Owners of farm machines and solar trackers need to tilt flaps, hatches and panels from a 12 V battery, outdoors and without a controller. They need an electric linear actuator with a mounting bracket at each end. It must push and pull, stay put with the power off, and stop by itself at both ends of its travel. Two wires feed it, through the host's reversing switch and a 7.5 A slow fuse.

The host frames are already drilled. The pivot centres stand 431.8 mm apart closed and 736.6 mm apart open. Each bracket bolts to a flat face with two M8 screws, 16 and 38 mm to one side of the pivot axis, which stands 23 mm off the face. The load acts along the line between the pivots.

A maker of small geared drives will build 50,000 a year on its own lines and tooling. Its lathes take work up to 300 mm long, and final assembly is by hand.

| Need | Target or limit |
|---|---|
| Stroke | 304.8 mm |
| Force, push and pull | 3,000 N |
| Speed | 5 mm/s |
| Holding without power | 3,000 N |
| Supply | 12 V DC, 6 A at rated load |
| Duty | 25% |
| Cross-section, with the cable's exit but without brackets and cable bend | 90 x 75 mm |
| Mass with brackets | at most 2.1 kg |
| Protection | IP65 |
| Temperature | −20 to 60 °C |
| Making cost with brackets | about €25 |

# The design

**What the frame and the fuse leave free**

1. *Motor beside the screw.* The closed spacing less the stroke leaves 431.8 − 304.8 = 127 mm for both eyes, bearings, nut and cap. A motor in line would take 102 mm of that. It therefore lies parallel, 36.5 mm from the screw, and its can clears the tube's seat by 0.6 mm.

2. *A plain screw holds the load.* A ball screw would run more easily, but it would need a brake, which the cost aim doesn't allow. Tr12 x 3 has a lead angle of 5.2° and holds by itself down to a friction of 0.09. With a lead of 6 mm it would need about 0.18, more than grease gives.

3. *Buckling sets the screw's diameter.* At full stroke, 308 mm of screw stands in compression. With both ends taken as pinned, its 8.5 mm root buckles at π² x 210,000 x 256 / 308² = 5.6 kN. Tr10 x 3, with a root of 6.5 mm, would buckle at 1.9 kN.

**From 4,500 rpm to 5 mm/s**

4. *Torque.* At a greased friction of 0.14 the screw needs 3,000 N x 5.25 mm x tan 13.4° = 3.75 N m, or about 4 N m with its bearings. Through 45 to 1 at about 80% efficiency, the motor must give 4 / 45 / 0.8 = 0.11 N m. The bought motor is rated 0.14 N m at 6 A.

5. *Three spur stages.* A worm of 45 to 1 at about half efficiency would need 0.18 N m and 7.5 A, which is the fuse's rating. Two equal spur stages would need a last wheel of about 74 teeth. At module 0.8 that is 59 mm across, while the width limit less 18 mm of cable exit leaves 57. Stages of 12:37, 11:42 and 11:42, at modules 0.5, 0.6 and 0.8, fit a room 40 mm wide. The pinions are shifted by 0.4, since so few teeth would otherwise be undercut.

6. *Gear materials follow the load.* The first wheel is PA6-GF30, for quiet running at the fast end. The last mesh carries 4 N m / 16.8 mm = 238 N, so its gears are sintered steel, hardened. Pressing forms their teeth and the output gear's hexagon bore without cutting, which serves the cost aim.

**Keeping 3,000 N out of the tube**

7. *One web takes both directions.* One needle thrust bearing sits on each side of an 8.3 mm web in the gearbox body. The tube only guides, seals, holds the switches and takes the nut's torque, so 1.5 mm walls in aluminium are enough. In pull, the load leaves the body through the cover's M4 screws. Shared by the nearest four, that is 750 N each on average.

8. *The screw is longer than the lathe takes.* It is 361 mm long, so it is rolled from end to end, and its journal is a separate turned piece. The socket's thread carries pull and its floor carries push. A 3 mm spring pin carries only torque.

9. *Nut and rod.* The bronze nut has 12 turns of about 47 mm² each, so its flanks see about 5.3 N/mm². At 0.045 m/s an acetal nut would run at about 0.24 N/mm² x m/s, above the 0.1 or so that acetal stands. The rod is stainless tube, 20 x 1.5 mm, because the screw must enter it. An acetal collar on the nut's hexagon runs between the tube's four screw ports and stops the nut turning.

**Stopping with two wires**

10. *Switches and diodes instead of a board.* A cam on the collar opens a normally closed switch at each end. A diode across the switch passes only the current that drives away again. Both switches sit on a strip that slides into the tube. Hard stops lie 3 mm beyond each end, between nut and journal and between nut and tip sleeve, so a failed switch doesn't load the cap. That needs the clutch named below: a stall of some 15 kN could tear the sleeve's M5 screw, which holds about 9 kN in class 8.8 (0.8 x 14.2 mm² x 800 MPa).

11. *Wires under the gears.* Two leads cross the gearbox floor under a moulded guard, then pass through a window in the tube's seat. The cable leaves sideways through a rubber strain relief.

**Keeping rain out**

12. *Card where screws clamp hard, rubber against stops elsewhere.* Nitrile-bound gasket card closes the seam and the tube's foot. Under motor and cap, 1 mm EPDM is squeezed to 0.8 and 0.75 mm by solid stops. An O-ring in the cap runs on the rod.

**Making**

- Body and cover: die-cast A380, drafted, with most screw holes cored. Bearing seats are milled.
- Tube: one 6063-T6 extrusion gives screw ports, collar keys and strip ledges. Both ends are milled square so that it lines up with the screw.
- Cap and collar: moulded acetal. The cap's bore and groove are turned afterwards.
- First wheel, guard and strip: moulded PA6-GF30.
- Motor pinion and first pinion: hobbed. The first pinion is case-hardened.
- Journal, nut, tip sleeve and rod eye: turned from bar.
- Rod: sawn tube, tapped at both ends.
- Brackets: stamped from 4 mm S355MC. Their fixing holes are drilled after bending, which would pull them oval.
- Gaskets: cut from sheet. Strain relief: moulded rubber.
- Bought: motor, bearings, spindles, switches, diodes, connectors, pins, screws and O-ring.

**Assembly and service**

1. Press spindles, bush and dowels into the body. Fit gasket, motor and front thrust bearing.
2. Stake the switches to the strip, solder the diodes, and slide the strip into the tube.
3. Screw the tube on from inside the gearbox, with the leads through the window.
4. Screw the lead screw home in its journal and pin it. Add nut, collar, tip sleeve, rod and eye, then pass the group in from the front.
5. Add guard, rear thrust bearing, output gear and locknut, then the other gears and the rear bearing.
6. Plug the leads and close the cover. Fit the cap, then the brackets.

Five screws open the gears and plugs for service. Motor and tube come off only once the gearbox is emptied, as all but one of their screws lie under the gears.

**Check**

- Bracket holes: met, at 16 and 38 mm, with the pivot axis 23 mm off the face.
- Pivot spacing: 431.8 and 736.6 mm unloaded. Under load it may miss each by up to 1.5 mm, for the reason given under stroke. To be tested.
- Stroke: 304.8 mm unloaded. The switches open about 1.5 mm early at each end, so a loaded rod may stop up to 3 mm short in all. To be tested. By this sum stroke and spacing are missed under load, and later switches would only make the unloaded rod overshoot: before release the buyer must accept 1.5 mm at each end, or it takes other switching.
- Force: met by calculation at the motor, 0.11 of 0.14 N m. The pivot pins see about 220 MPa in bending (1,500 N x 7.5 mm / 50 mm³). That they stand this isn't shown: their steel grade must be fixed, and its yield and fatigue strength compared with it. A load test remains.
- Speed: 5 mm/s unloaded, about 4.1 at 3,000 N. Missed at full load. There, 5 mm/s would take 4 N m x 10.5 rad/s / 0.8, or about 52 W, and the motor gives 51 W at 6 A: before release the buyer must accept 4.1, or it takes a motor that gives more than 52 W within the same 6 A, if one can be had.
- Holding: met at a friction of 0.14, as the thread holds down to 0.09. A warm, run-in thread and vibration are to be tested.
- Supply: met, about 4.8 of 6 A at full load.
- Duty: the motor is rated for 25%. Heating in the closed housing is to be tested.
- Cross-section: met, 78 x 63 mm without the clutch, which may add up to 12 mm each way.
- Mass: met, about 1.82 kg without the clutch, which may add up to 0.28 kg.
- IP65 and temperature: to be tested.
- Cost: not costed, so the €25 isn't shown; parts and assembly must be priced before release. Sintered gears, the self-holding screw and the lack of a board serve it; the clutch will add to it.
- Volume: the castings, mouldings and pressings suit 50,000 a year. Hand assembly time is to be tested.

Trade-offs, of which I accept only the last:

- There is no clutch. Stall torque is about 0.14 x 4,500 / 1,000 = 0.63 N m, so a blocked rod could see some 15 kN, after losses in the leads, before fuse or thermal protector opens. The brackets bend from an estimated 6 kN, and near full stroke the screw may buckle first. Before release a slipping clutch must go into the gear train, to let go above the 4 N m that the screw takes at 3,000 N, but below 5,600 N x 5.25 mm x tan 10.5° = 5.4 N m, which would buckle it at a friction of 0.09. It will cost room and money, and its slip is to be tested from −20 to 60 °C, also for heat: at 5.4 / 45 / 0.8 = 0.15 N m the motor draws only some 6.4 A, so the fuse won't end it. The model doesn't have the clutch yet, and still has the present motor and switches.
- There is no vent. Extending the rod adds 314 mm² x 304.8 mm = 96 cm³ of air space, and the suction works on the seals. There is no wiper either. Both points stay open: a vent membrane and a wiper must be added, unless the IP65 test passes with the rod moving.
- At full stroke, collar and cap guide the rod over only 44 mm, so side load must stay off it.

design.py (build123d, millimetres) builds the pieces and their assembly, and ends with product, the parts list, where each made piece names the folder of its shop programs. Its other words: bodies: what moves as one, the first standing still; joins: how the copies of a body hold; joints: a tree, each at 0 in the pose drawn; holds_by: the pair that keeps a setting, or hand, or load; stops: copies that meet at the end of a range; couples: gears, screws, belts and cables; followers: pushed along until they touch; cables: drawn only; order: each copy with the way it comes from, and how far; show: about six seconds of the product at work; stands: false if it is held, hung or bolted down; mounted: what a wall, door or bench holds; yearly: how many are made in a year; spec: the ratings, loads, sizes and flows of such a product; lead: screwed in along its way; aside: pushed off its place meanwhile; drives: what moves each axis; tools: tool points with their payload; tolerances: datums, sizes and fits that matter, by piece. Part 1 of 2:

FILE: design.py
"""12 V linear actuator, 304.8 mm stroke, 3000 N, on its two mounting brackets.

The actuator's own frame: z runs along the rod from the gearbox seam, y from the motor
toward the tube, x along the pins. Castings, gears and journal are built in that frame.
"""

import math

from build123d import *


STROKE, CLOSED, FORCE, SPEED = 304.8, 431.8, 3000, 5
OVERRUN = 3  # from each end of the stroke to its hard stop; the switches open 1.5 early, and the idling motor runs down in 1.6
TILT, OUT = 23, 210
EYE_D, EYE_HOLE, EYE_END = 20, 8.2, 9.1  # both eyes take ISO 2341 pins of 8 mm
REAR_PIN, PIN_HEIGHT = -34.5, 48
FRONT_PIN = REAR_PIN + CLOSED

# Gearbox castings
BOX_W, BOX_TOP, BOX_R, BOX_WALL = 45, 21.5, 20, 2.5
FACET_X, FACET_Y = 6, 5  # the bevel along each upper edge
MOTOR_AT = (0, -36.5)
BOX_BOTTOM = MOTOR_AT[1] - BOX_R
DRAFT, CORE_DRAFT, BOSS_DRAFT, BLEND = 1, 1.8, 3, 0.5
PLATE_T, PLINTH_Z, SEAT_Z = 8, 11.8, 26.5
PLINTH_STEP, PLINTH_BOTTOM, PLINTH_BLEND = 0.5, -16, 0.8
PANEL_W, PANEL_TOP, PANEL_BOTTOM = 36.4, 12, -7
SEAT_BOSS_R, SEAT_BOSS_X, SEAT_R = 4.9, 12.6, 16.6
FLOOR_Z = 5  # the body's inner floor
WEB_FRONT, WEB_RECESS_D, BEARING_BOSS_D = 14, 27.6, 24.4  # the web between the thrust bearings, and the boss of the rear bearing
SEAT_PILOT_D, SEAT_PILOT_Z = 26.6, 28.8  # centres the tube by its four ports
FLANK_CORES, FLANK_CORE_L, FLANK_CORE_W, FLANK_CORE_Z = [(-16.2, -2), (16.2, -2)], 8, 3, 10.5  # hollows behind the plinth
WINDOW_W, WINDOW_BOTTOM, WINDOW_LEDGE, WINDOW_TOP, TONGUE_SLOT = 23, 12.3, 17.3, 19.1, 14  # wire window in the seat, at its narrow end in the floor
COVER_BACK, COVER_FLOOR, COVER_BOSS_Z, COVER_BEVEL = -18.5, -15.5, -13, 3
LUG_BASE_D, LUG_BASE_Z, LUG_STEP_D, LUG_STEP_Z = 29.5, -23, 28.3, -21.4
LUG_CORE_D, LUG_CORE_Z = 13, -27.6  # the lug is cored out
SIDE_SCREWS = [(-18.5, -11), (18.5, -11)]
TOP_SCREWS, FOOT_SCREW = [(-15, 15.5), (15, 15.5)], (0, -51)
COVER_SCREWS = [*SIDE_SCREWS, *TOP_SCREWS, FOOT_SCREW]
SCREW_SEAT_Z, SCREW_NOTCH, SCREW_BOSS_R, SCREW_PAD_R = -15, 8.6, 3.4, 5.8
M4_CLEAR, M4_CORE, M4_DRILL, M4_TAP_Z, M4_DRILL_Z = 4.3, 2.7, 3.3, 8.2, 9.3
M3_CLEAR, M3_SINK, M3_COUNTERSINK = 3.3, 6.3, 6.72
DOWELS, DOWEL_D, DOWEL_L = [(-18.5, -17), (14.5, -46.5)], 3, 10
CABLE_Y, CABLE_Z, CABLE_D, WIRE_D = -32.5, -5.6, 5.4, 1.7
RELIEF_NECK, RELIEF_FLANGE, RELIEF_L, RELIEF_SQUEEZE = 8, 11, 18, 0.3

# Wire guard and plugs
DECK_BACK, DECK_FRONT, GUARD_PLAY, GUARD_TOP = 2.3, 3.2, 0.3, COVER_FLOOR + 0.2  # the wires lie between the deck and the body's floor
SKIRT_BORE, SKIRT_D, FENCE_T, FENCE_Y, FENCE_R, FENCE_END, FENCE_ARC = 25.2, 27.2, 1.2, -41.5, 14.4, -17.5, (-78, -14)
POSTS, POST_D, FEET = [(-18.1, 6.5), (18.1, 6.5)], 2, [(-16, -39), (6.5, -31), (17.5, -21)]
BLADE_W, RECEPTACLE, RECEPTACLE_Z, RECEPTACLE_GRIP = 2.8, (4.2, 2.6, 11), 8.4, 0.04  # flat quick-connect tabs 2.8 x 0.5 to IEC 61210
BULLET_AT, BULLET_D, BULLET_L, BULLET_PIN, BULLET_PIN_L = (0, -44.2, -10.8), 4, 9, 2, 6

# Seals
GASKET_T, GASKET_GAP = 0.5, 0.4  # jointing, free and clamped, where screws press metal on metal with 14 to 30 MPa: the seam and the tube's foot
RUBBER_T, RUBBER_GAP, CAP_GAP = 1, 0.8, 0.75  # rubber, free and squeezed as far as its stop lets it, under the motor and under the cap
MOTOR_LAND_D, PAD_TO, PAD_W = 34, 14.8, 4.4  # those stops: a land on the body, and four pads on the cap
SEALING_WASHER = (3, 5.5, 0.5)  # under the cap's screws, as the tube's ports are open to its inside
COVER_FACE = -GASKET_GAP
ORING_CORD, ORING_GROOVE_D, ORING_GROOVE_W = 2, 23.4, 2.7  # ISO 3601 ring 20 x 2

# Motor, from its mounting face
MOTOR_Z = PLATE_T + RUBBER_GAP
MOTOR_D, MOTOR_RING, MOTOR_CAN, MOTOR_L = 39, 4, 87.5, 91.5
MOTOR_GASKET = (MOTOR_LAND_D + 0.2, MOTOR_D - 0.6)
MOTOR_CONE_D, MOTOR_TIP_D, MOTOR_TIP = 24, 11, 102
MOTOR_BORE, MOTOR_SHAFT_D, MOTOR_SHAFT_L, PILOT_D, PILOT_L = 34, 3, 15.5, 11.95, 2.5  # the can's wall carries the magnets' flux
MOTOR_SCREW_X, TIE_BOLT_Y, TERMINAL_X, TERMINAL_Y, TERMINAL_L, TERMINAL_HOLE = 13, 15.25, 7.5, -10, 7, 5.4
TIE_BOLT_D, TIE_BOLT_TIP, TIE_BOLT_FLOOR = 2.5, 2.5, 1.5  # M2.5, in blind holes of the front shield
STACK_D, STACK_FROM, STACK_TO, SLOTS, COMMUTATOR_D, BRUSH_Z = 27, 28, 78, 7, 9, 13
MOTOR_SCREWS = [(side * MOTOR_SCREW_X, MOTOR_AT[1]) for side in (-1, 1)]
TERMINALS = [(side * TERMINAL_X, MOTOR_AT[1] + TERMINAL_Y) for side in (-1, 1)]

# Gears: module, pinion teeth, wheel teeth; 45 to 1 in all
STAGE_1, STAGE_2, STAGE_3 = (0.5, 12, 37), (0.6, 11, 42), (0.8, 11, 42)
SHIFT, BACKLASH, PRESSURE_ANGLE = 0.4, 0.05, 20  # pinions are shifted out, wheels in; each tooth is thinned by BACKLASH
FIRST_ANGLE = 142  # where the first spindle stands, seen from the motor
FIRST_D, SECOND_D, SPINDLE_L, SPINDLE_BACK = 3, 4, 22, -16  # fixed spindles, ISO 8734 m6
GEAR_BACK, SECOND_WHEEL_FRONT, SECOND_FRONT = -12.3, -7.3, 2
FIRST_PINION_FRONT, FIRST_FRONT = -0.3, 0.7
WHEEL_BACK, WHEEL_FRONT = -6.5, 1.5  # the plane of output gear, first wheel and motor pinion
WHEEL_HUB_D, WHEEL_RIM_D, WHEEL_WEB = 10.8, 13.8, 2.2
SHIM_T, GEAR_PLAY = 0.5, 0.3
PINION_BORE = MOTOR_SHAFT_D - 0.03  # a press fit
FIRST_BORE, SECOND_BORE = FIRST_D + 0.04, SECOND_D + 0.05  # both are ground, and run greased on their spindles
FIRST_BOSS_Z, SECOND_BOSS_Z = FIRST_FRONT + GEAR_PLAY + SHIM_T, SECOND_FRONT + GEAR_PLAY + SHIM_T

# Journal and bearings
THRUST_BORE, THRUST_D, THRUST_WASHER_T, THRUST_H = 10, 24, 1, 4  # AXK 1024 between two AS 1024
END_PLAY = 0.2  # the gear is clamped to the journal's shoulder, so the nut's torque never reaches the thrust bearings
WEB_BACK, FLANGE_Z = WHEEL_FRONT + END_PLAY + THRUST_H, WEB_FRONT + THRUST_H
SCREW_BUSH = (10, 12, 8)  # ISO 3547, in the web
REAR_BEARING, REAR_BEARING_Z = (6, 19, 6), -20  # 626
BEARING_FLOAT, BORE_STOCK, REAR_LEDGE_D, THRUST_POCKET_D = 0.3, 0.45, 16, 24.2
JOURNAL_D, TAIL_D, UNDERCUT_D, UNDERCUT_W = 9.95, 6.005, 9.5, 0.6  # the tail is a light press fit in the 626; the undercut lets the thrust washer lie flat
FLANGE_D, HEAD_D, HEAD_END = 23, 19, 34.5
SOCKET_Z, SOCKET_RELIEF_D, SOCKET_RELIEF_W = 20.5, 12.25, 4.5
CROSS_PIN_Z, CROSS_PIN_D, CROSS_PIN_L = 24, 3, 18  # behind the turns that carry the pull
GEAR_AF, GEAR_CORNER, GEAR_FIT, GEAR_SEAT_BACK = 8.1, 0.8, 0.06, -4.5  # the output gear's hexagon
LOCK_THREAD, LOCK_PITCH, LOCK_RELIEF_D, LOCK_NUT = 8, 1.25, 6.4, (13, 6.8)  # ISO 4032 M8
TAIL_Z = REAR_BEARING_Z + REAR_BEARING[2]

# Lead screw and nut: Tr12 x 3 to ISO 2904
SCREW_D, LEAD, SCREW_ROOT, FLANK_ANGLE, FLANK_PLAY, GROOVE_START = 12, 3, 8.5, 15, 0.15, 1.05
NUT_CORE, NUT_ROOT = 9.2, 12.2  # the standard's root is 12.5, but the shop's tap of 12 cuts no deeper
SCREW_BLANK, TIP_TAP, TIP_DRILL = 10.2, 11, 14  # rolled from end to end on bar of its pitch diameter, class 7e
NUT_L, NUT_AF, NUT_HEX, NUT_STEP_D, NUT_STEP = 36, 20, 10, 19, 13.6
ROD_THREAD, ROD_PITCH, RELIEF_D, RELIEF_W = 18, 1, 16.6, 2  # M18 x 1
NUT_Z = HEAD_END + OVERRUN  # the nut's rear face, closed
COLLAR_BACK, COLLAR_L, COLLAR_TOP, COLLAR_PLAY = -5, 13.5, 11.15, 0.2
CAM_BACK, CAM_TOP, CAM_FROM, CAM_RAMP, CAM_RISE = -9.2, 17.2, 6, 4.5, 2
SLEEVE_D, SLEEVE_L, M5_CLEAR, M5_COUNTERSINK = 16.7, 4.5, 5.3, 11.2
SCREW_END = NUT_Z + STROKE + NUT_L + OVERRUN
SCREW_L = SCREW_END - SOCKET_Z

# Rod
ROD_D, ROD_WALL = 20, 1.5
ROD_TAPS = (25, 17)  # thread lengths at the nut and at the eye
EYE_HEAD, EYE_SPIGOT = 2, 15  # the eye is a plug in the rod's end, and the pin passes through both
ROD_Z, EYE_PIN = NUT_Z + NUT_STEP, EYE_HEAD - EYE_END
ROD_L = FRONT_PIN - EYE_PIN - ROD_Z

# Outer tube and cap
TUBE_L, TUBE_R, TUBE_WALL, TUBE_TOP = 346, 16.2, 1.5, 21
EAVES_X, EAVES_Y, ROOF_X, ROOF_R = 14.6, 5, 13.4, 2.5
PORT_CIRCLE, PORT_ANGLES, PORT_R = 16, (26, 154, 223.5, 316.5), 2.7
PORT_BORE, PORT_SLIT, PORT_TAP = 2.5, 1.2, 12
TUBE_Z = SEAT_Z + GASKET_GAP
TUBE_SCREW_Z, PORT_WAIST_Z = 11, 19
CAP_Z = TUBE_Z + TUBE_L + CAP_GAP
CAP_T, CAP_PROUD, CAP_BOSS_D, CAP_BOSS, CAP_SCREW_Z, CAP_CORE_Z = 6, 0.3, 24, 7.5, 3.5, 3.4
SPIGOT_D, SPIGOT_L, CAP_DRAFT, GUIDE_BORE, GROOVE_Z = 26.4, 8.5, 0.6, ROD_D + 0.2, 1.8

# Limit switches and their strip
STRIP_W, STRIP_T, STRIP_Y, TONGUE_L, LEDGE_X, STRIP_PLAY, STRIP_GAP = 23.2, 1.4, 17.9, 5, 10.6, 0.2, 0.8
STRIP_END = CAP_Z - STRIP_GAP
WIRE_RIBS, RIB_T, RIB_H = (5, 9.2), 1, 2.4
RAIL_T, RAIL_H, RAIL_PLAY = 0.9, 3.7, 0.1  # the rail backs the cam, so that the play of strip and collar takes nothing off the plungers' travel
SWITCH_X, POCKET_DEPTH, POCKET_FROM, POCKET_TO = 1.3, 0.6, -6.3, 9.8
PEG_D, PEG_HEAD_D, PEG_HEAD = 2.2, 4.2, 0.4
SWITCH_L, SWITCH_H, SWITCH_T, SWITCH_FOOT, SWITCH_PITCH, SWITCH_HOLE = 19.8, 10.2, 6.4, 2.9, 9.5, 2.35
PLUNGER_X, PLUNGER_D, PLUNGER_FREE, PLUNGER_PRESSED, PLUNGER_TRAVEL = -2.5, 2, 8.9, 7.75, 1.4
TAB_X, TAB_L, TAB_W, TAB_T, TAB_EYE = 8, 3.5, 3.2, 0.5, 2.75
DIODE_D, DIODE_L, DIODE_LEAD = 5.4, 7.5, 1.2
SWITCHES = (NUT_Z + CAM_FROM - PLUNGER_X, NUT_Z + NUT_HEX + STROKE - PLUNGER_X - STRIP_GAP / 2)
PEGS = [(SWITCH_X, z + side * SWITCH_PITCH / 2) for z in SWITCHES for side in (-1, 1)]

# Brackets
BRACKET_T, BRACKET_GAP, BRACKET_BEND, BRACKET_PIN, BRACKET_NOSE, BRACKET_TAIL = 4, 21, 3.5, 23, 10, 48
BRACKET_SLOPE, BRACKET_CORNER, FIXING_D, FIXINGS = 26, 2, 8.5, (16, 38)  # holes for M8 socket screws
PIN_D, PIN_L, PIN_HEAD_D, PIN_HEAD, PIN_END, PIN_WASHER = 8, 40, 14, 3, 6.5, (8.4, 16, 1.6)


def polar(radius, degrees, about=(0, 0)):
    return about[0] + radius * math.cos(math.radians(degrees)), about[1] + radius * math.sin(math.radians(degrees))


def bearing_to(a, b):
    return math.degrees(math.atan2(b[1] - a[1], b[0] - a[0]))


def centres(stage):
    return stage[0] * (stage[1] + stage[2]) / 2


def lean(height, degrees):
    return height * math.tan(math.radians(degrees))


PORTS = [polar(PORT_CIRCLE, a) for a in PORT_ANGLES]
FIRST_AT = polar(centres(STAGE_1), FIRST_ANGLE, MOTOR_AT)
FIRST_OFF = math.hypot(*FIRST_AT)
SECOND_AT = polar(centres(STAGE_3), bearing_to((0, 0), FIRST_AT) + math.degrees(math.acos(
    (FIRST_OFF**2 + centres(STAGE_3) ** 2 - centres(STAGE_2) ** 2) / (2 * FIRST_OFF * centres(STAGE_3)))))
SPINDLE_BOSSES = [(FIRST_AT, 6.4), (SECOND_AT, 8.4)]

# Reamed holes: place, diameter, mouth, end of the reamed length. Spindles and dowels are pressed into the body and slip into the cover.
PRESS, SLIP, REAM_STOCK, REAM_RUNOUT = -0.02, 0.03, 0.2, 0.6
WEB_HOLE = SCREW_BUSH[1] + PRESS  # the motor's pilot slips into a bore of the same size
BODY_SPINDLES = [(at, d + PRESS, z, SPINDLE_BACK + SPINDLE_L) for at, d, z in ((FIRST_AT, FIRST_D, FIRST_BOSS_Z), (SECOND_AT, SECOND_D, SECOND_BOSS_Z))]
BODY_DOWELS = [(at, DOWEL_D + PRESS, 0, DOWEL_L / 2) for at in DOWELS]
COVER_SPINDLES = [(at, d + SLIP, COVER_BOSS_Z, SPINDLE_BACK - 0.4) for at, d in ((FIRST_AT, FIRST_D), (SECOND_AT, SECOND_D))]
COVER_DOWELS = [(at, DOWEL_D + SLIP, COVER_FACE, -DOWEL_L / 2 - 0.5) for at in DOWELS]


# ---------------------------------------------------------------- sketches


def half_section(points, at=(0, 0)):
    """Half of a round section about the upright axis through at, as corners (r, z), or (r, z, fillet)."""
    with BuildSketch(Plane((*at, 0), x_dir=(1, 0, 0), z_dir=(0, -1, 0))) as half:
        with BuildLine():
            Polyline(*[point[:2] for point in points], close=True)
        make_face()
        for r, z, radius in (point for point in points if len(point) > 2):
            fillet(half.vertices().sort_by_distance((r, z))[0], radius)
    return half.sketch


def upright(at):
    return Axis((*at, 0), (0, 0, 1))


def drafted(d, z0, z1, degrees, at=(0, 0)):
    """Half section of a boss or core pin that is d across at z0 and narrows toward z1; a negative angle widens it."""
    return half_section([(0, z0), (d / 2, z0), (d / 2 - lean(abs(z1 - z0), degrees), z1), (0, z1)], at)


def boss(d, top, floor, at):
    """Half section of a cast boss that is d across at its top, and blends into the floor."""
    foot, under = d / 2 + lean(abs(floor - top), BOSS_DRAFT), floor + math.copysign(1, floor - top)
    return half_section([(0, top), (d / 2, top), (foot, floor, BLEND), (foot + BLEND, floor), (foot + BLEND, under), (0, under)], at)


def reamed(at, d, mouth, end):
    """Half section of a blind reamed hole, with its lead-in and the flat-bottomed drilling under it."""
    way = math.copysign(1, end - mouth)
    floor, drill = end + way * REAM_RUNOUT, round(d - REAM_STOCK, 1)
    return half_section([(0, mouth), (d / 2 + 0.3, mouth), (d / 2, mouth + way * 0.3), (d / 2, end), (drill / 2, end), (drill / 2, floor), (0, floor)], at)


def at_corners(sketch, shapes):
    """Those of the vertices or edges that lie where the sketch's outline kinks."""
    ends = [(edge @ k, edge % k) for edge in sketch.edges() for k in (0, 1)]
    kinks = [p for p, u in ends for q, v in ends if (p - q).length < 1e-4 and abs(u.dot(v)) < 0.995]
    return [shape for shape in shapes if any(shape.distance_to(p) < 1e-4 for p in kinks)]


def tapered(sketch, height, degrees, corner=0.0):
    """A sketch raised along z with rounded corners and draft: it narrows away from its own plane; a negative angle widens it."""
    foot = Plane((0, 0, sketch.face().center().Z), z_dir=(0, 0, math.copysign(1, height)))
    with BuildPart() as prism:
        extrude(sketch, abs(height), dir=foot.z_dir)
        if corner:
            fillet(at_corners(sketch, prism.edges().filter_by(Axis.Z)), corner)
        if degrees:
            draft(prism.faces().filter_by(lambda face: abs(face.normal_at().Z) < 0.1), foot, degrees)
    return prism.part


def box_outline(inset=0.0):
    x, top, bottom = BOX_W / 2 - inset, BOX_TOP - inset, BOX_BOTTOM + inset
    with BuildSketch() as outline:
        Polygon((-x, bottom), (x, bottom), (x, top - FACET_Y), (x - FACET_X, top), (FACET_X - x, top), (-x, top - FACET_Y), align=None)
        fillet(outline.vertices().filter_by_position(Axis.Y, 0, BOX_TOP), 3.5)
        fillet(outline.vertices().group_by(Axis.Y)[0], BOX_R - inset)
    return outline.sketch


def room_outline():
    """The gear room at the seam, between the bosses of screws and dowels."""
    r, reach = SCREW_BOSS_R, 12
    with BuildSketch() as room:
        add(box_outline(BOX_WALL))
        for (x, y), outward in ((SIDE_SCREWS[1], 0), (DOWELS[1], -40), (FOOT_SCREW, -90)):
            with Locations(Location((*polar(reach / 2, outward, (x, y)), 0), outward)):
                SlotCenterToCenter(reach, 2 * r, mode=Mode.SUBTRACT)
        with Locations(*[(x + math.copysign(reach / 2, x), y + reach / 2) for x, y in TOP_SCREWS]):
            RectangleRounded(reach + 2 * r, reach + 2 * r, r, mode=Mode.SUBTRACT)
        with Locations((SIDE_SCREWS[0][0] - reach / 2, (SIDE_SCREWS[0][1] + DOWELS[0][1]) / 2)):
            RectangleRounded(reach + 2 * r, SIDE_SCREWS[0][1] - DOWELS[0][1] + 2 * r, r, mode=Mode.SUBTRACT)
    return room.sketch


def seat_outline():
    with BuildSketch() as seat:
        Circle(SEAT_R)
        with Locations((0, BOX_TOP - SEAT_BOSS_R)):
            SlotCenterToCenter(2 * SEAT_BOSS_X, 2 * SEAT_BOSS_R)
        with Locations(*PORTS[2:]):
            Circle(SEAT_BOSS_R)
        with Locations((0, PANEL_TOP)):
            Rectangle(2 * (SEAT_BOSS_X + SEAT_BOSS_R - 0.9), 8)
        with Locations((0, PANEL_BOTTOM)):
            Rectangle(2 * (PORTS[3][0] + SEAT_BOSS_R - 0.5), 8)
        with Locations((0, (PANEL_TOP + PANEL_BOTTOM) / 2)):
            RectangleRounded(PANEL_W, PANEL_TOP - PANEL_BOTTOM, 0.8)
        fillet(at_corners(seat, seat.vertices()), 0.4)
    return seat.sketch


def tube_outline(grow=0.0):
    with BuildSketch() as outline:
        Polygon((-EAVES_X - grow, EAVES_Y), (EAVES_X + grow, EAVES_Y), (ROOF_X + grow, TUBE_TOP + grow), (-ROOF_X - grow, TUBE_TOP + grow), align=None)
        fillet(outline.vertices().group_by(Axis.Y)[-1], ROOF_R + grow)
        Circle(TUBE_R + grow)
        with Locations(*PORTS):
            Circle(PORT_R + grow)
        fillet(at_corners(outline, outline.vertices()), 0.5)
    return outline.sketch


def tube_bore(ports=True):
    """The tube's hollow: a round way for the collar, keyed by the four ports, under a loft for the switches."""
    with BuildSketch() as bore:
        x0, x1, top = EAVES_X - TUBE_WALL, ROOF_X - TUBE_WALL, TUBE_TOP - TUBE_WALL
        Polygon((-x0, EAVES_Y), (x0, EAVES_Y), (x1, top), (-x1, top), align=None)
        fillet(bore.vertices().group_by(Axis.Y)[-1], 0.5)
        Circle(TUBE_R - TUBE_WALL)
        if ports:
            with Locations(*PORTS):
                Circle(PORT_R, mode=Mode.SUBTRACT)
            fillet(at_corners(bore, bore.vertices()), 0.5)
    return bore.sketch


def cap_pads(grow=0.0):
    """Where the cap stands on the inner rim of each port."""
    with BuildSketch() as pads:
        with Locations(*[Location((*polar(PAD_TO + grow, angle), 0), angle) for angle in PORT_ANGLES]):
            RectangleRounded(2.6, PAD_W + 2 * grow, 0.4, align=(Align.MAX, Align.CENTER))
    return pads.sketch


def tube_section():
    with BuildSketch() as section:
        add(tube_outline())
        add(tube_bore(), mode=Mode.SUBTRACT)
        with Locations(*[(side * (LEDGE_X + 1.4), STRIP_Y - STRIP_PLAY - 0.7) for side in (-1, 1)]):
            RectangleRounded(2.8, 1.4, 0.4)  # ledges under the switch strip
        with Locations(*[Location((*at, 0), angle) for at, angle in zip(PORTS, PORT_ANGLES)]):
            Circle(PORT_BORE / 2, mode=Mode.SUBTRACT)
            Rectangle(PORT_R + 1, PORT_SLIT, align=(Align.MAX, Align.CENTER), mode=Mode.SUBTRACT)
    return section.sketch


def gear_outline(module, teeth, shift, z):
    """Involute spur teeth with round roots, the first tooth on +x."""
    angle = math.radians(PRESSURE_ANGLE)
    pitch = module * teeth / 2
    base, tip, root = pitch * math.cos(angle), pitch + module * (1 + shift), pitch - module * (1.25 - shift)
    start = max(base, root + 0.25 * module)

    def involute(r):
        roll = math.acos(min(base / r, 1))
        return math.tan(roll) - roll

    at_base = (module * (math.pi / 2 + 2 * shift * math.tan(angle)) - BACKLASH) / (2 * pitch) + involute(pitch)
    flank = [(r, math.degrees(at_base - involute(r))) for r in (start + (tip - start) * k for k in (0, 0.15, 0.4, 0.7, 1))]
    step = 360 / teeth
    with BuildSketch(Plane.XY.offset(z)) as outline:
        with BuildLine():
            for a in (k * step for k in range(teeth)):
                Spline(*[polar(r, a - half) for r, half in flank])
                ThreePointArc(polar(tip, a - flank[-1][1]), polar(tip, a), polar(tip, a + flank[-1][1]))
                Spline(*[polar(r, a + half) for r, half in flank[::-1]])
                ThreePointArc(polar(start, a + flank[0][1]), polar(root, a + step / 2), polar(start, a + step - flank[0][1]))
        make_face()
    return outline.sketch


def pinion_outline(stage, z):
    return gear_outline(stage[0], stage[1], SHIFT, z)


def wheel_outline(stage, z):
    return gear_outline(stage[0], stage[2], -SHIFT, z)


def gear_hexagon(play=0.0):
    with BuildSketch() as hexagon:
        RegularPolygon((GEAR_AF + play) / 2, 6, major_radius=False)
        fillet(hexagon.vertices(), GEAR_CORNER)
    return hexagon.sketch


def neck_outline(grow=0.0):
    """The notch in the cover's wall, and the neck of the strain relief that fills it; +y is toward the seam."""
    r, rise = RELIEF_NECK / 2 + grow, COVER_FACE - CABLE_Z + grow
    with BuildSketch() as neck:
        with BuildLine():
            left, right = polar(r, 183), polar(r, -3)
            ThreePointArc(left, (0, -r), right)
            wide = right[0] + lean(rise - right[1], 3)
            Polyline(right, (wide, rise), (-wide, rise), left)
        make_face()
    return neck.sketch


def cheek_corners():
    """One cheek of a bracket from the tail round to the nose: along the base, height over its underside."""
    s, c = math.sin(math.radians(BRACKET_SLOPE)), math.cos(math.radians(BRACKET_SLOPE))
    return [(x, BRACKET_PIN + (BRACKET_NOSE - x * s) / c) for x in (BRACKET_TAIL, -BRACKET_NOSE)]


# ---------------------------------------------------------------- gearbox


def body_casting(stock=0.0):
    """The gearbox body as it leaves the die, with stock on the faces that are milled."""
    top, crown = SEAT_Z + stock, SEAT_PILOT_Z + stock
    with BuildPart() as mouth:  # the floor has no blend across the wire window, where it would stand as a fin beside the leads
        add(tapered(room_outline(), FLOOR_Z, CORE_DRAFT, 1))
        with Locations((0, WINDOW_LEDGE)):
            Box(TONGUE_SLOT, BOX_TOP, 3 * FLOOR_Z, align=(Align.CENTER, Align.MIN, Align.CENTER), mode=Mode.INTERSECT)
    with BuildPart() as room:
        add(tapered(room_outline(), FLOOR_Z, CORE_DRAFT, 1))
        fillet(room.edges().group_by(Axis.Z)[-1], BLEND)
        add(mouth.part)
        with BuildSketch(Plane.XY.offset(FLOOR_Z), mode=Mode.PRIVATE) as flanks:
            with Locations(*FLANK_CORES):
                SlotOverall(FLANK_CORE_L, FLANK_CORE_W, rotation=90)
        add([tapered(flank, FLANK_CORE_Z - FLOOR_Z, CORE_DRAFT) for flank in flanks.sketch.faces()])
        fillet(room.edges().group_by(Axis.Z)[-1], BLEND)
        for (at, d), z in zip(SPINDLE_BOSSES, (FIRST_BOSS_Z, SECOND_BOSS_Z)):
            revolve(boss(d, z - stock, FLOOR_Z, at), upright(at), mode=Mode.SUBTRACT)
    with BuildSketch() as outline:
        add(box_outline(PLINTH_STEP))
        with Locations((0, PLINTH_BOTTOM)):
            RectangleRounded(BOX_W - 2 * PLINTH_STEP, 50, 3, align=(Align.CENTER, Align.MIN), mode=Mode.INTERSECT)
    with BuildPart() as plinth:  # with the blend at the seat's foot
        add(tapered(seat_outline(), top, DRAFT))
        Box(2 * BOX_W, 2 * BOX_W, 2 * PLINTH_Z)
        fillet(plinth.faces().filter_by(Plane.XY).sort_by(Axis.Z)[1].inner_wires()[0].edges(), PLINTH_BLEND)
        add(tapered(outline.sketch, PLINTH_Z + 2 * PLINTH_BLEND, DRAFT), mode=Mode.INTERSECT)
    with BuildPart() as body:
        add(tapered(box_outline(), PLATE_T, DRAFT))
        fillet(body.edges().group_by(Axis.Z)[-1], 0.5)
        add(plinth.part)
        add(tapered(seat_outline(), top, DRAFT))
        revolve(drafted(SEAT_PILOT_D + 2 * BORE_STOCK, top, crown, BOSS_DRAFT), Axis.Z)
        revolve(drafted(MOTOR_LAND_D, PLATE_T, MOTOR_Z, BOSS_DRAFT, MOTOR_AT), upright(MOTOR_AT))
        add(room.part, mode=Mode.SUBTRACT)
        if stock:
            extrude(body.faces().sort_by(Axis.Z)[0], stock)
        # pocket for the front thrust bearing, and the bush's hole through the web
        pocket, hole, web = THRUST_POCKET_D / 2, WEB_HOLE / 2, WEB_FRONT + stock
        revolve(half_section([(0, crown), (pocket - 0.15, crown), (pocket - 0.8, web, 0.8), (hole - 0.15, web), (hole - BORE_STOCK, FLOOR_Z), (0, FLOOR_Z)]), Axis.Z, mode=Mode.SUBTRACT)
        with BuildSketch(Plane.XY.offset(FLOOR_Z), mode=Mode.PRIVATE) as window:
            with Locations((0, WINDOW_BOTTOM)):
                Rectangle(WINDOW_W, WINDOW_LEDGE - WINDOW_BOTTOM, align=(Align.CENTER, Align.MIN))
                Rectangle(TONGUE_SLOT, WINDOW_TOP - WINDOW_BOTTOM, align=(Align.CENTER, Align.MIN))
            Circle(TUBE_R - TUBE_WALL, mode=Mode.SUBTRACT)
            fillet(window.vertices(), 0.8)
        add(tapered(window.sketch, top - FLOOR_Z, -1.5), mode=Mode.SUBTRACT)
        for at in PORTS:  # tube screws, cored from both ends
            revolve(half_section([(0, -stock), (M3_SINK / 2 + 0.3, -stock), (M3_SINK / 2, TUBE_SCREW_Z, 0.3), (M3_CLEAR / 2 + 0.25, TUBE_SCREW_Z),
                                  (M3_CLEAR / 2, PORT_WAIST_Z), (M3_CLEAR / 2 + 0.25, top), (0, top)], at), upright(at), mode=Mode.SUBTRACT)
        for at in TOP_SCREWS:  # cored under the tap drill
            revolve(half_section([(0, -stock), (M4_CORE / 2, -stock), (M4_CORE / 2 - 0.3, M4_TAP_Z, 0.8), (0, M4_TAP_Z)], at), upright(at), mode=Mode.SUBTRACT)
        for at, d in ((MOTOR_AT, WEB_HOLE - 0.4), *[(at, TERMINAL_HOLE) for at in TERMINALS]):
            revolve(drafted(d, FLOOR_Z, MOTOR_Z, 3, at), upright(at), mode=Mode.SUBTRACT)
    return body.part


def make_gearbox_body():
    with BuildPart() as body:
        add(body_casting())
        pocket, hole, recess, pilot = THRUST_POCKET_D / 2, WEB_HOLE / 2, WEB_RECESS_D / 2, SEAT_PILOT_D / 2
        # both thrust seats and the H7 seat of the bush between them, then the tube's pilot
        revolve(half_section([(0, FLOOR_Z), (recess, FLOOR_Z), (recess, WEB_BACK), (hole + 0.3, WEB_BACK), (hole, WEB_BACK + 0.3), (hole, WEB_FRONT), (pocket, WEB_FRONT),
                              (pocket, SEAT_PILOT_Z - 0.3), (pocket + 0.3, SEAT_PILOT_Z), (0, SEAT_PILOT_Z)]), Axis.Z, mode=Mode.SUBTRACT)
        revolve(half_section([(pilot, SEAT_Z), (pilot + 1, SEAT_Z), (pilot + 1, SEAT_PILOT_Z), (pilot - 0.4, SEAT_PILOT_Z), (pilot, SEAT_PILOT_Z - 0.4)]), Axis.Z, mode=Mode.SUBTRACT)
        revolve(drafted(WEB_HOLE, FLOOR_Z, MOTOR_Z, 0, MOTOR_AT), upright(MOTOR_AT), mode=Mode.SUBTRACT)
        for at, d, mouth, end in BODY_SPINDLES + BODY_DOWELS:
            revolve(reamed(at, d, mouth, end), upright(at), mode=Mode.SUBTRACT)
        revolve(drafted(4, 0, MOTOR_Z, 0, FOOT_SCREW), upright(FOOT_SCREW), mode=Mode.SUBTRACT)  # M4, right through to under the motor
        for at in SIDE_SCREWS + TOP_SCREWS:  # M4, blind
            revolve(half_section([(0, 0), (2, 0), (2, M4_TAP_Z), (M4_DRILL / 2, M4_TAP_Z), (M4_DRILL / 2, M4_DRILL_Z), (0, M4_DRILL_Z + 0.6)], at), upright(at), mode=Mode.SUBTRACT)
        for at in MOTOR_SCREWS:  # countersunk for ISO 10642 M3
            sink, clear = M3_COUNTERSINK / 2, M3_CLEAR / 2
            revolve(half_section([(0, FLOOR_Z), (sink, FLOOR_Z), (clear, FLOOR_Z + sink - clear), (clear, MOTOR_Z), (0, MOTOR_Z)], at), upright(at), mode=Mode.SUBTRACT)
    return body.part


def cover_casting(stock=0.0):
    """The gearbox cover as it leaves the die, with stock on the faces that are milled."""
    seam, bosses, seat_floor = Plane.XY.offset(COVER_FACE), COVER_BOSS_Z + stock, REAR_BEARING_Z - BEARING_FLOAT
    with BuildPart() as room:
        add(tapered(seam * room_outline(), COVER_FLOOR - COVER_FACE, 1.5, 1))
        fillet(room.edges().group_by(Axis.Z)[0], BLEND)
        revolve(boss(BEARING_BOSS_D, TAIL_Z + stock, COVER_FLOOR, (0, 0)), Axis.Z, mode=Mode.SUBTRACT)
        for at, d in SPINDLE_BOSSES:
            revolve(boss(d, bosses, COVER_FLOOR, at), upright(at), mode=Mode.SUBTRACT)
        for at in COVER_SCREWS:
            revolve(boss(2 * SCREW_PAD_R, COVER_BOSS_Z, COVER_FLOOR, at), upright(at), mode=Mode.SUBTRACT)
    with BuildPart() as cover:
        add(tapered(seam * box_outline(), COVER_BACK + COVER_BEVEL - COVER_FACE, DRAFT))
        add(tapered(cover.faces().sort_by(Axis.Z)[0], -COVER_BEVEL, 43))
        revolve(boss(LUG_BASE_D, LUG_STEP_Z, COVER_BACK, (0, 0)), Axis.Z)
        revolve(drafted(LUG_STEP_D, LUG_STEP_Z, LUG_BASE_Z, BOSS_DRAFT), Axis.Z)
        fillet(cover.edges().group_by(Axis.Z)[0], BLEND)
        revolve(drafted(EYE_D, LUG_BASE_Z, REAR_PIN - EYE_END, DRAFT), Axis.Z)
        fillet(cover.edges().group_by(Axis.Z)[0], 2.5)
        fillet(cover.edges().filter_by(GeomType.CIRCLE).filter_by(lambda e: abs(e.radius - EYE_D / 2) < 1e-3), 0.6)
        add(room.part, mode=Mode.SUBTRACT)
        with BuildSketch(Plane((BOX_W / 2 - 2 * BOX_WALL, CABLE_Y, CABLE_Z), x_dir=(0, 1, 0), z_dir=(1, 0, 0))):
            add(neck_outline())
        extrude(amount=3 * BOX_WALL, mode=Mode.SUBTRACT)
        if stock:
            extrude(cover.faces().filter_by(Plane.XY).sort_by(Axis.Z)[-1], stock)
        # pocket for the rear bearing, and the lug's core
        seat, core = REAR_BEARING[1] / 2 - BORE_STOCK, LUG_CORE_D / 2
        revolve(half_section([(0, TAIL_Z + stock), (seat + 0.3, TAIL_Z + stock), (seat, seat_floor, 0.3), (REAR_LEDGE_D / 2, seat_floor), (core + 0.2, seat_floor - 1.3),
                              (core - 0.1, LUG_CORE_Z, 1.5), (0, LUG_CORE_Z)]), Axis.Z, mode=Mode.SUBTRACT)
        with BuildSketch(Plane.XY.offset(COVER_BACK), mode=Mode.PRIVATE) as notches:
            with Locations(*TOP_SCREWS, FOOT_SCREW):
                Circle(SCREW_NOTCH / 2)
            with Locations(*[(x + math.copysign(4, x), y) for x, y in SIDE_SCREWS]):
                SlotCenterToCenter(8, SCREW_NOTCH)
        add([tapered(notch, SCREW_SEAT_Z - COVER_BACK, 3) for notch in notches.sketch.faces()], mode=Mode.SUBTRACT)
        for at in COVER_SCREWS:  # cored from both ends
            r, face = M4_CLEAR / 2, COVER_FACE + stock
            revolve(half_section([(0, SCREW_SEAT_Z), (r + 0.3, SCREW_SEAT_Z), (r, CABLE_Z), (r + 0.2, face), (0, face)], at), upright(at), mode=Mode.SUBTRACT)
    return cover.part


def make_gearbox_cover():
    with BuildPart() as cover:
        add(cover_casting())
        r, floor = REAR_BEARING[1] / 2, REAR_BEARING_Z - BEARING_FLOAT
        revolve(half_section([(0, floor), (r, floor), (r, TAIL_Z - 0.3), (r + 0.3, TAIL_Z), (0, TAIL_Z)]), Axis.Z, mode=Mode.SUBTRACT)  # H7 seat of a 626
        for at, d, mouth, end in COVER_SPINDLES + COVER_DOWELS:
            revolve(reamed(at, d, mouth, end), upright(at), mode=Mode.SUBTRACT)
        with Locations(Plane.YZ.location * Pos(0, REAR_PIN)):
            Cylinder(EYE_HOLE / 2, LUG_BASE_D, mode=Mode.SUBTRACT)
    return cover.part


def make_gearbox_gasket():
    with BuildPart() as gasket:
        with BuildSketch():
            add(box_outline(0.1))
            with Locations(*COVER_SCREWS):
                Circle(M4_CLEAR / 2, mode=Mode.SUBTRACT)
            with Locations(*DOWELS):
                Circle(DOWEL_D / 2 + 0.1, mode=Mode.SUBTRACT)
        extrude(amount=GASKET_T / 2, both=True)
        add(tapered(Pos(0, 0, -GASKET_T) * room_outline(), 2 * GASKET_T, 0, 1), mode=Mode.SUBTRACT)
    return gasket.part


def make_motor_gasket():
    """A ring round the land that the motor seats on."""
    with BuildPart() as gasket:
        with BuildSketch():
            Circle(MOTOR_GASKET[1] / 2)
            Circle(MOTOR_GASKET[0] / 2, mode=Mode.SUBTRACT)
        extrude(amount=RUBBER_T / 2, both=True)
    return gasket.part


def fence_line(offset):
    """The fence in plan, between the gears and the plugs: past the motor pinion, then round the second wheel. offset is toward the plugs."""
    arc = [polar(FENCE_R + offset, angle, SECOND_AT) for angle in (FENCE_ARC[0], sum(FENCE_ARC) / 2, FENCE_ARC[1])]
    knee = (arc[0][0] - 1.5 + offset, FENCE_Y - offset)
    return [(FENCE_END, FENCE_Y - offset), knee, (arc[0][0] + offset, arc[0][1] + 0.2 * offset)], arc[1:]


def make_wire_guard():
    """A deck that shuts the wires in against the body's floor, and a fence that keeps the plugs from the gears. The cover holds it down by fence and posts."""
    with BuildSketch(Plane.XY.offset(DECK_BACK)) as fence:
        with BuildLine():
            sides = [fence_line(side * FENCE_T / 2) for side in (-1, 1)]
            for straight, arc in sides:
                Polyline(*straight)
                ThreePointArc(straight[-1], *arc)
            Line(sides[0][0][0], sides[1][0][0])
            Line(sides[0][1][-1], sides[1][1][-1])
        make_face()
    with BuildPart() as guard:
        with BuildSketch(Plane.XY.offset(DECK_BACK)) as deck:
            offset(room_outline(), -GUARD_PLAY)
            with BuildLine():
                straight, arc = fence_line(FENCE_T / 2 + 0.3)
                ThreePointArc(straight[-1], *arc)
                Polyline(arc[-1], (BOX_W, arc[-1][1]), (BOX_W, BOX_BOTTOM), (-BOX_W, BOX_BOTTOM), (-BOX_W, straight[0][1]), *straight[1:])
            make_face(mode=Mode.SUBTRACT)
            for at, d in (((0, 0), SKIRT_BORE), (FIRST_AT, 7.6), (SECOND_AT, 12), (MOTOR_AT, 8)):
                with Locations(at):
                    Circle(d / 2, mode=Mode.SUBTRACT)
        extrude(deck.sketch.moved(Pos(0, 0, DECK_BACK - deck.sketch.center().Z)), DECK_FRONT - DECK_BACK, dir=(0, 0, 1))
        add(tapered(fence.sketch, GUARD_TOP - DECK_BACK, 0.5))
        revolve(half_section([(SKIRT_BORE / 2, DECK_FRONT), (SKIRT_D / 2, DECK_FRONT), (SKIRT_D / 2 - 0.05, WEB_BACK), (SKIRT_BORE / 2 + 0.05, WEB_BACK)]), Axis.Z)
        for at in POSTS:
            revolve(drafted(POST_D, DECK_BACK, GUARD_TOP, 0.5, at), upright(at))
        for at in POSTS + FEET:
            revolve(drafted(POST_D, DECK_FRONT, FLOOR_Z, DRAFT, at), upright(at))
    return guard.part


def make_strain_relief():
    """z = 0 is the outside of the cover's wall; cover and gasket squeeze the neck, and the bore is a little under the cable."""
    bore, wall = CABLE_D / 2 - 0.1, BOX_WALL + 0.1
    with BuildPart() as relief:
        extrude(neck_outline(RELIEF_SQUEEZE), -wall)
        revolve(half_section([(0, -wall - 1.5), (RELIEF_FLANGE / 2, -wall - 1.5), (RELIEF_FLANGE / 2, -wall), (0, -wall)]), Axis.Z)
        revolve(half_section([(0, 0), (RELIEF_FLANGE / 2, 0), (RELIEF_FLANGE / 2, 3), (4.8, 3.7), (3.9, RELIEF_L), (0, RELIEF_L)]), Axis.Z)
        for z in (6, 9, 12, 15):  # grooves let the tail bend
            revolve(half_section([(3.5, z - 0.6), (6, z - 0.7), (6, z + 0.7), (3.5, z + 0.6)]), Axis.Z, mode=Mode.SUBTRACT)
        Cylinder(bore, 3 * RELIEF_L, mode=Mode.SUBTRACT)
    return relief.part


# ---------------------------------------------------------------- gear train


def make_motor_pinion():
    r = PINION_BORE / 2
    with BuildPart() as pinion:
        extrude(pinion_outline(STAGE_1, WHEEL_BACK), WHEEL_FRONT - WHEEL_BACK)
        revolve(half_section([(0, WHEEL_BACK), (r, WHEEL_BACK), (r, WHEEL_FRONT - 0.3), (r + 0.3, WHEEL_FRONT), (0, WHEEL_FRONT)]), Axis.Z, mode=Mode.SUBTRACT)
    return pinion.part


def make_first_wheel():
    """Its blind bore is toothed, and sits on the end of the first pinion as on a spline."""
    with BuildPart() as wheel:
        extrude(wheel_outline(STAGE_1, WHEEL_BACK), FIRST_FRONT - WHEEL_BACK)
        extrude(pinion_outline((STAGE_2[0] * 1.01, *STAGE_2[1:]), WHEEL_BACK), FIRST_PINION_FRONT - WHEEL_BACK, mode=Mode.SUBTRACT)
        Cylinder(FIRST_D / 2 + 0.15, 10, mode=Mode.SUBTRACT)
        middle, hub, rim = (WHEEL_BACK + FIRST_FRONT) / 2, WHEEL_HUB_D / 2, WHEEL_RIM_D / 2
        for face, web in ((WHEEL_BACK, middle - WHEEL_WEB / 2), (FIRST_FRONT, middle + WHEEL_WEB / 2)):
            revolve(half_section([(hub, face), (rim, face), (rim - 0.15, web, BLEND), (hub + 0.15, web, BLEND)]), Axis.Z, mode=Mode.SUBTRACT)
    return wheel.part


def make_first_pinion():
    r = FIRST_BORE / 2
    with BuildPart() as pinion:
        extrude(pinion_outline(STAGE_2, GEAR_BACK), FIRST_PINION_FRONT - GEAR_BACK)
        revolve(half_section([(0, GEAR_BACK), (r + 0.3, GEAR_BACK), (r, GEAR_BACK + 0.3), (r, FIRST_PINION_FRONT), (0, FIRST_PINION_FRONT)]), Axis.Z, mode=Mode.SUBTRACT)
    return pinion.part


def make_second_gear():
    with BuildPart() as gear:
        extrude(wheel_outline(STAGE_2, GEAR_BACK), SECOND_WHEEL_FRONT - GEAR_BACK)
        extrude(pinion_outline(STAGE_3, SECOND_WHEEL_FRONT), SECOND_FRONT - SECOND_WHEEL_FRONT)
        Cylinder(SECOND_BORE / 2, 2 * SPINDLE_L, mode=Mode.SUBTRACT)
    return gear.part


def make_output_gear():
    with BuildPart() as gear:
        extrude(wheel_outline(STAGE_3, WHEEL_BACK), WHEEL_FRONT - WHEEL_BACK)
        with BuildSketch(Plane.XY.offset(WHEEL_BACK)):
            add(gear_hexagon(GEAR_FIT))
        extrude(amount=WHEEL_FRONT - WHEEL_BACK, mode=Mode.SUBTRACT)
    return gear.part


# ---------------------------------------------------------------- screw, nut and rod


def make_screw_journal():
    # The lead screw is longer than the lathe takes, so its journal is a piece of its own, into which it is screwed home and pinned
    head, flange, neck, undercut = HEAD_D / 2, FLANGE_D / 2, JOURNAL_D / 2, UNDERCUT_D / 2
    tail, lock, relief, core, chamber = TAIL_D / 2, LOCK_THREAD / 2, LOCK_RELIEF_D / 2, NUT_CORE / 2, SOCKET_RELIEF_D / 2
    groove = thread_groove(NUT_ROOT / 2, core - 0.3, FLANK_PLAY)
    with BuildPart() as journal:
        revolve(half_section([(0, REAR_BEARING_Z), (tail - 0.4, REAR_BEARING_Z), (tail, REAR_BEARING_Z + 0.4), (tail, TAIL_Z), (lock - 0.5, TAIL_Z), (lock, TAIL_Z + 0.5),
                              (lock, WHEEL_BACK), (relief, WHEEL_BACK), (relief, GEAR_SEAT_BACK), (neck - 0.9, GEAR_SEAT_BACK), (neck, GEAR_SEAT_BACK + 0.9),
                              (neck, FLANGE_Z - UNDERCUT_W), (undercut, FLANGE_Z - UNDERCUT_W), (undercut, FLANGE_Z), (flange, FLANGE_Z), (flange, SOCKET_Z), (head, SOCKET_Z),
                              (head, HEAD_END - 0.5), (head - 0.5, HEAD_END), (core, HEAD_END), (core, SOCKET_Z + SOCKET_RELIEF_W),
                              (chamber, SOCKET_Z + SOCKET_RELIEF_W), (chamber, SOCKET_Z), (0, SOCKET_Z)]), Axis.Z)
        with BuildSketch(Plane.XY.offset(GEAR_SEAT_BACK)):
            Circle(JOURNAL_D)
            add(gear_hexagon(), mode=Mode.SUBTRACT)
        extrude(amount=WHEEL_FRONT - GEAR_SEAT_BACK, mode=Mode.SUBTRACT)
        with Locations(*[(0, 0, SOCKET_Z + GROOVE_START + (k + 0.5) * LEAD) for k in range(math.ceil((HEAD_END - SOCKET_Z) / LEAD))]):
            add(groove, mode=Mode.SUBTRACT)
        with Locations(Plane.XZ.location * Pos(0, CROSS_PIN_Z)):
            Cylinder(CROSS_PIN_D / 2, FLANGE_D, mode=Mode.SUBTRACT)
    return journal.part


def thread_groove(root, mouth, play=0.0):
    """One turn of the Tr12 x 3 groove, between the radii of its root and its mouth."""
    pitch_r = (SCREW_D - LEAD / 2) / 2
    narrow, wide = ((LEAD / 2 + play) / 2 + side * lean(abs(r - pitch_r), FLANK_ANGLE) for r, side in ((root, -1), (mouth, 1)))
    with BuildPart() as groove:
        sweep(half_section([(root, -narrow), (mouth, -wide), (mouth, wide), (root, narrow)]), Helix(LEAD, LEAD, pitch_r), is_frenet=True)
    return groove.part


def make_lead_screw():
    groove = thread_groove(SCREW_ROOT / 2, SCREW_D / 2 + 0.3)
    with BuildPart() as screw:
        r = SCREW_D / 2
        revolve(half_section([(0, 0), (r - 0.5, 0), (r, 0.5), (r, SCREW_L - 0.5), (r - 0.5, SCREW_L), (2.5, SCREW_L), (2.5, SCREW_L - TIP_TAP),  # M5 in the tip
                              (2.1, SCREW_L - TIP_TAP), (2.1, SCREW_L - TIP_DRILL), (0, SCREW_L - TIP_DRILL - 1.26)]), Axis.Z)
        with Locations(*[(0, 0, GROOVE_START + k * LEAD) for k in range(-2, math.ceil(SCREW_L / LEAD) + 1)]):
            add(groove, mode=Mode.SUBTRACT)
        with Locations(Plane.XZ.location * Pos(0, CROSS_PIN_Z - SOCKET_Z)):
            Cylinder(CROSS_PIN_D / 2, 2 * SCREW_D, mode=Mode.SUBTRACT)
    return screw.part


def make_drive_nut():
    """Tr12 x 3 right through, M18 x 1 outside."""
    r, bore = ROD_THREAD / 2, NUT_CORE / 2
    groove = thread_groove(NUT_ROOT / 2, bore - 0.3, FLANK_PLAY)
    start = (SOCKET_Z + GROOVE_START + LEAD / 2 - NUT_Z - OUT) % LEAD
    with BuildPart() as nut:
        with BuildSketch():
            RegularPolygon(NUT_AF / 2, 6, major_radius=False)
        extrude(amount=NUT_HEX)
        revolve(half_section([(0, NUT_HEX), (NUT_STEP_D / 2, NUT_HEX), (NUT_STEP_D / 2, NUT_STEP), (RELIEF_D / 2, NUT_STEP), (RELIEF_D / 2, NUT_STEP + RELIEF_W),
                              (r, NUT_STEP + RELIEF_W), (r, NUT_L - 0.7), (r - 0.7, NUT_L), (0, NUT_L)]), Axis.Z)
        Cylinder(bore, 2 * NUT_L, mode=Mode.SUBTRACT)
        with Locations(*[(0, 0, start + k * LEAD) for k in range(-2, NUT_L // LEAD + 1)]):
            add(groove, mode=Mode.SUBTRACT)
    return nut.part

def make_guide_collar():
    """Sits on the nut's hexagon, runs between the tube's ports, and carries the cam for both switches."""
    with BuildPart() as collar:
        with BuildSketch(Plane.XY.offset(NUT_HEX), mode=Mode.PRIVATE) as outline:
            Circle(TUBE_R - TUBE_WALL - COLLAR_PLAY)
            with Locations((0, COLLAR_TOP)):
                Rectangle(4 * TUBE_R, TUBE_R, align=(Align.CENTER, Align.MIN), mode=Mode.SUBTRACT)
            with Locations((0, -COLLAR_TOP - 2)):
                Rectangle(4 * TUBE_R, TUBE_R, align=(Align.CENTER, Align.MAX), mode=Mode.SUBTRACT)
            with Locations(*PORTS):
                Circle(PORT_R + COLLAR_PLAY, mode=Mode.SUBTRACT)
            fillet(outline.vertices(), 0.6)
        add(tapered(outline.sketch, COLLAR_BACK - NUT_HEX, 0.5))
        add(tapered(outline.sketch, COLLAR_L - NUT_HEX, 0.5))
        face = SWITCH_X - PLUNGER_PRESSED
        low, rear, front = face - CAM_RISE, CAM_FROM - CAM_RAMP, NUT_HEX + CAM_RAMP
        with BuildSketch(Plane((0, CAM_TOP, 0), x_dir=(1, 0, 0), z_dir=(0, -1, 0))):
            Polygon((CAM_BACK + 0.1, rear), (low, rear), (face, CAM_FROM), (face, NUT_HEX), (low, front), (CAM_BACK + 0.05, front), (CAM_BACK, NUT_HEX), align=None)
        extrude(amount=CAM_TOP - COLLAR_TOP + 1.5, dir=(0, -1, 0))
        with BuildSketch(Plane.XY.offset(COLLAR_BACK), mode=Mode.PRIVATE) as pocket:
            RegularPolygon(NUT_AF / 2 + 0.17, 6, major_radius=False)
        add(tapered(pocket.sketch, NUT_HEX - COLLAR_BACK, 0.5), mode=Mode.SUBTRACT)
        revolve(drafted(NUT_STEP_D + 0.2, NUT_HEX, COLLAR_L, 0.5), Axis.Z, mode=Mode.SUBTRACT)
    return collar.part


def make_tip_sleeve():
    """Steadies the screw's tip in the rod, and stops the nut; z = 0 is the screw's end. Countersunk for ISO 10642 M5."""
    r, clear, sink = SLEEVE_D / 2, M5_CLEAR / 2, M5_COUNTERSINK / 2
    with BuildPart() as sleeve:
        revolve(half_section([(clear, 0), (r, 0), (r, SLEEVE_L - 0.8), (r - 0.8, SLEEVE_L), (sink, SLEEVE_L), (clear, SLEEVE_L - sink + clear)]), Axis.Z)
    return sleeve.part


def make_rod():
    r, bore, thread = ROD_D / 2, ROD_D / 2 - ROD_WALL, ROD_THREAD / 2
    with BuildPart() as rod:
        revolve(half_section([(thread, 0), (r, 0), (r, ROD_L), (thread, ROD_L), (thread, ROD_L - ROD_TAPS[1]), (bore, ROD_L - ROD_TAPS[1]), (bore, ROD_TAPS[0]), (thread, ROD_TAPS[0])]), Axis.Z)
        with Locations(Plane.YZ.location * Pos(0, ROD_L + EYE_PIN)):
            Cylinder(EYE_HOLE / 2, 2 * ROD_D, mode=Mode.SUBTRACT)
    return rod.part


def make_rod_eye():
    """z = 0 is the shoulder that seats on the rod. The hole is drilled through rod and eye together, once both threads are home."""
    r, thread, end = EYE_D / 2, ROD_THREAD / 2, EYE_HEAD
    with BuildPart() as eye:
        revolve(half_section([(0, -EYE_SPIGOT), (thread - 0.7, -EYE_SPIGOT), (thread, 0.7 - EYE_SPIGOT),
                              (thread, -RELIEF_W), (RELIEF_D / 2, -RELIEF_W), (RELIEF_D / 2, 0), (r, 0), (r, end - 1.5), (r - 0.9, end), (0, end)]), Axis.Z)
        with Locations(Plane.YZ.location * Pos(0, EYE_PIN)):
            Cylinder(EYE_HOLE / 2, 2 * EYE_D, mode=Mode.SUBTRACT)
    return eye.part


# ---------------------------------------------------------------- tube, cap and switch strip


def make_outer_tube():
    with BuildPart() as tube:
        extrude(tube_section(), TUBE_L)
        with Locations(*[(*at, z) for at in PORTS for z in (PORT_TAP / 2, TUBE_L - PORT_TAP / 2)]):
            Cylinder(1.5, PORT_TAP, mode=Mode.SUBTRACT)  # M3
    return tube.part


def make_tube_gasket():
    with BuildPart() as gasket:
        with BuildSketch():
            add(tube_outline())
            add(tube_bore(), mode=Mode.SUBTRACT)
            with Locations(*PORTS):
                Circle(1.55, mode=Mode.SUBTRACT)
        extrude(amount=GASKET_T / 2, both=True)
    return gasket.part


def make_cap_gasket():
    """It runs round the outside of the ports, and leaves their inner rims to the cap's pads."""
    with BuildPart() as gasket:
        with BuildSketch():
            add(tube_outline())
            add(tube_bore(ports=False), mode=Mode.SUBTRACT)
            add(cap_pads(0.15), mode=Mode.SUBTRACT)
            with Locations(*PORTS):
                Circle(1.55, mode=Mode.SUBTRACT)
        extrude(amount=RUBBER_T / 2, both=True)
    return gasket.part


def cap_moulding():
    """The cap as it leaves the mould, with stock in its bore. z = 0 lies on the gasket; the spigot is centred by the tube's four ports."""
    core = GUIDE_BORE / 2 - 0.2
    with BuildPart() as cap:
        add(tapered(tube_outline(CAP_PROUD), CAP_T, DRAFT))
        chamfer(cap.edges().group_by(Axis.Z)[-1], 0.4)
        revolve(boss(CAP_BOSS_D, CAP_BOSS, CAP_T, (0, 0)), Axis.Z)
        fillet(cap.edges().group_by(Axis.Z)[-1], 0.9)
        revolve(drafted(SPIGOT_D, 0, -SPIGOT_L, CAP_DRAFT), Axis.Z)
        extrude(cap_pads(), -CAP_GAP)
        revolve(half_section([(0, -SPIGOT_L), (core + 0.8, -SPIGOT_L), (core, 1.4 - SPIGOT_L), (core - lean(SPIGOT_L + CAP_BOSS, CAP_DRAFT), CAP_BOSS), (0, CAP_BOSS)]), Axis.Z, mode=Mode.SUBTRACT)
        with BuildSketch(mode=Mode.PRIVATE) as hollow:  # cored out round the spigot and under the roof
            with Locations((0, COLLAR_TOP)):
                Rectangle(2 * LEDGE_X + 2, STRIP_Y - STRIP_PLAY - COLLAR_TOP, align=(Align.CENTER, Align.MIN))
            Circle(SPIGOT_D / 2 + 0.6, mode=Mode.SUBTRACT)
            fillet(hollow.vertices(), 0.8)
            for middle in (-9, 189, 270):
                SlotArc(CenterArc((0, 0), SPIGOT_D / 2 + 1, middle - 20, 40, mode=Mode.PRIVATE), 1.3)
        add([tapered(pocket, CAP_CORE_Z, 1) for pocket in hollow.sketch.faces()], mode=Mode.SUBTRACT)
        for at in PORTS:
            clear, sink = M3_CLEAR / 2, M3_SINK / 2
            revolve(half_section([(0, -CAP_GAP), (clear + 0.09, -CAP_GAP), (clear, CAP_SCREW_Z), (sink, CAP_SCREW_Z, 0.3), (sink + 0.1, CAP_BOSS), (0, CAP_BOSS)], at), upright(at), mode=Mode.SUBTRACT)
    return cap.part


def make_front_cap():
    """It guides the rod; the bore and the O-ring's groove are turned in one chucking."""
    bore, groove, lip = GUIDE_BORE / 2, ORING_GROOVE_D / 2, GROOVE_Z + ORING_GROOVE_W
    with BuildPart() as cap:
        add(cap_moulding())
        revolve(half_section([(0, -SPIGOT_L), (bore, -SPIGOT_L), (bore, GROOVE_Z), (groove, GROOVE_Z), (groove, lip), (bore, lip),
                              (bore, CAP_BOSS - 0.3), (bore + 0.3, CAP_BOSS), (0, CAP_BOSS)]), Axis.Z, mode=Mode.SUBTRACT)
    return cap.part


def strip_moulding(proud=0.0):
    """Lies along y with its inner face on z = 0; y is the actuator's z. The pegs point toward the rod, and stand proud of the switches."""
    with BuildPart() as strip:
        with BuildSketch(mode=Mode.PRIVATE) as plan:
            with Locations((0, SEAT_Z)):
                Rectangle(STRIP_W, STRIP_END - SEAT_Z, align=(Align.CENTER, Align.MIN))
                Rectangle(TONGUE_SLOT - 2, TONGUE_L, align=(Align.CENTER, Align.MAX))
            chamfer(plan.vertices().group_by(Axis.Y)[0] + plan.vertices().group_by(Axis.Y)[-1], 1)
        add(tapered(plan.sketch, -STRIP_T, 3))
        with BuildSketch(mode=Mode.PRIVATE) as rib:
            Rectangle(RIB_T, SWITCHES[1] - SWITCHES[0] - 3 * SWITCH_L)
        with Locations(*[(x, sum(SWITCHES) / 2) for x in WIRE_RIBS]):  # the two long wires are pressed in between these
            add(tapered(rib.sketch, RIB_H, 1, 0.4))
        with BuildSketch(mode=Mode.PRIVATE) as rail:
            with Locations((CAM_BACK - RAIL_PLAY - RAIL_T / 2, sum(SWITCHES) / 2)):
                Rectangle(RAIL_T, SWITCHES[1] - SWITCHES[0] + SWITCH_L)
        add(tapered(rail.sketch, RAIL_H, 0.6, 0.3))
        fillet([edge for root in strip.faces().filter_by(Plane.XY).sort_by(Axis.Z)[1].inner_wires() for edge in root.edges()], 0.3)
        with BuildSketch(mode=Mode.PRIVATE) as pocket:  # for a switch and its diode
            Rectangle(POCKET_TO - POCKET_FROM, SWITCH_L + 0.5, align=(Align.MIN, Align.CENTER))
        with Locations(*[(POCKET_FROM, z) for z in SWITCHES]):
            add(tapered(pocket.sketch, -POCKET_DEPTH, 3, 0.5), mode=Mode.SUBTRACT)
        with Locations(*[(*at, -POCKET_DEPTH) for at in PEGS]):
            Cylinder(PEG_D / 2, SWITCH_T + proud, align=(Align.CENTER, Align.CENTER, Align.MIN))
    return strip.part


def make_switch_strip():
    """As fitted, with the pegs heat-staked over the switches."""
    with BuildPart() as strip:
        add(strip_moulding())
        with Locations(*[(*at, SWITCH_T - POCKET_DEPTH) for at in PEGS]):
            Cylinder(PEG_HEAD_D / 2, PEG_HEAD, align=(Align.CENTER, Align.CENTER, Align.MIN))
    return strip.part
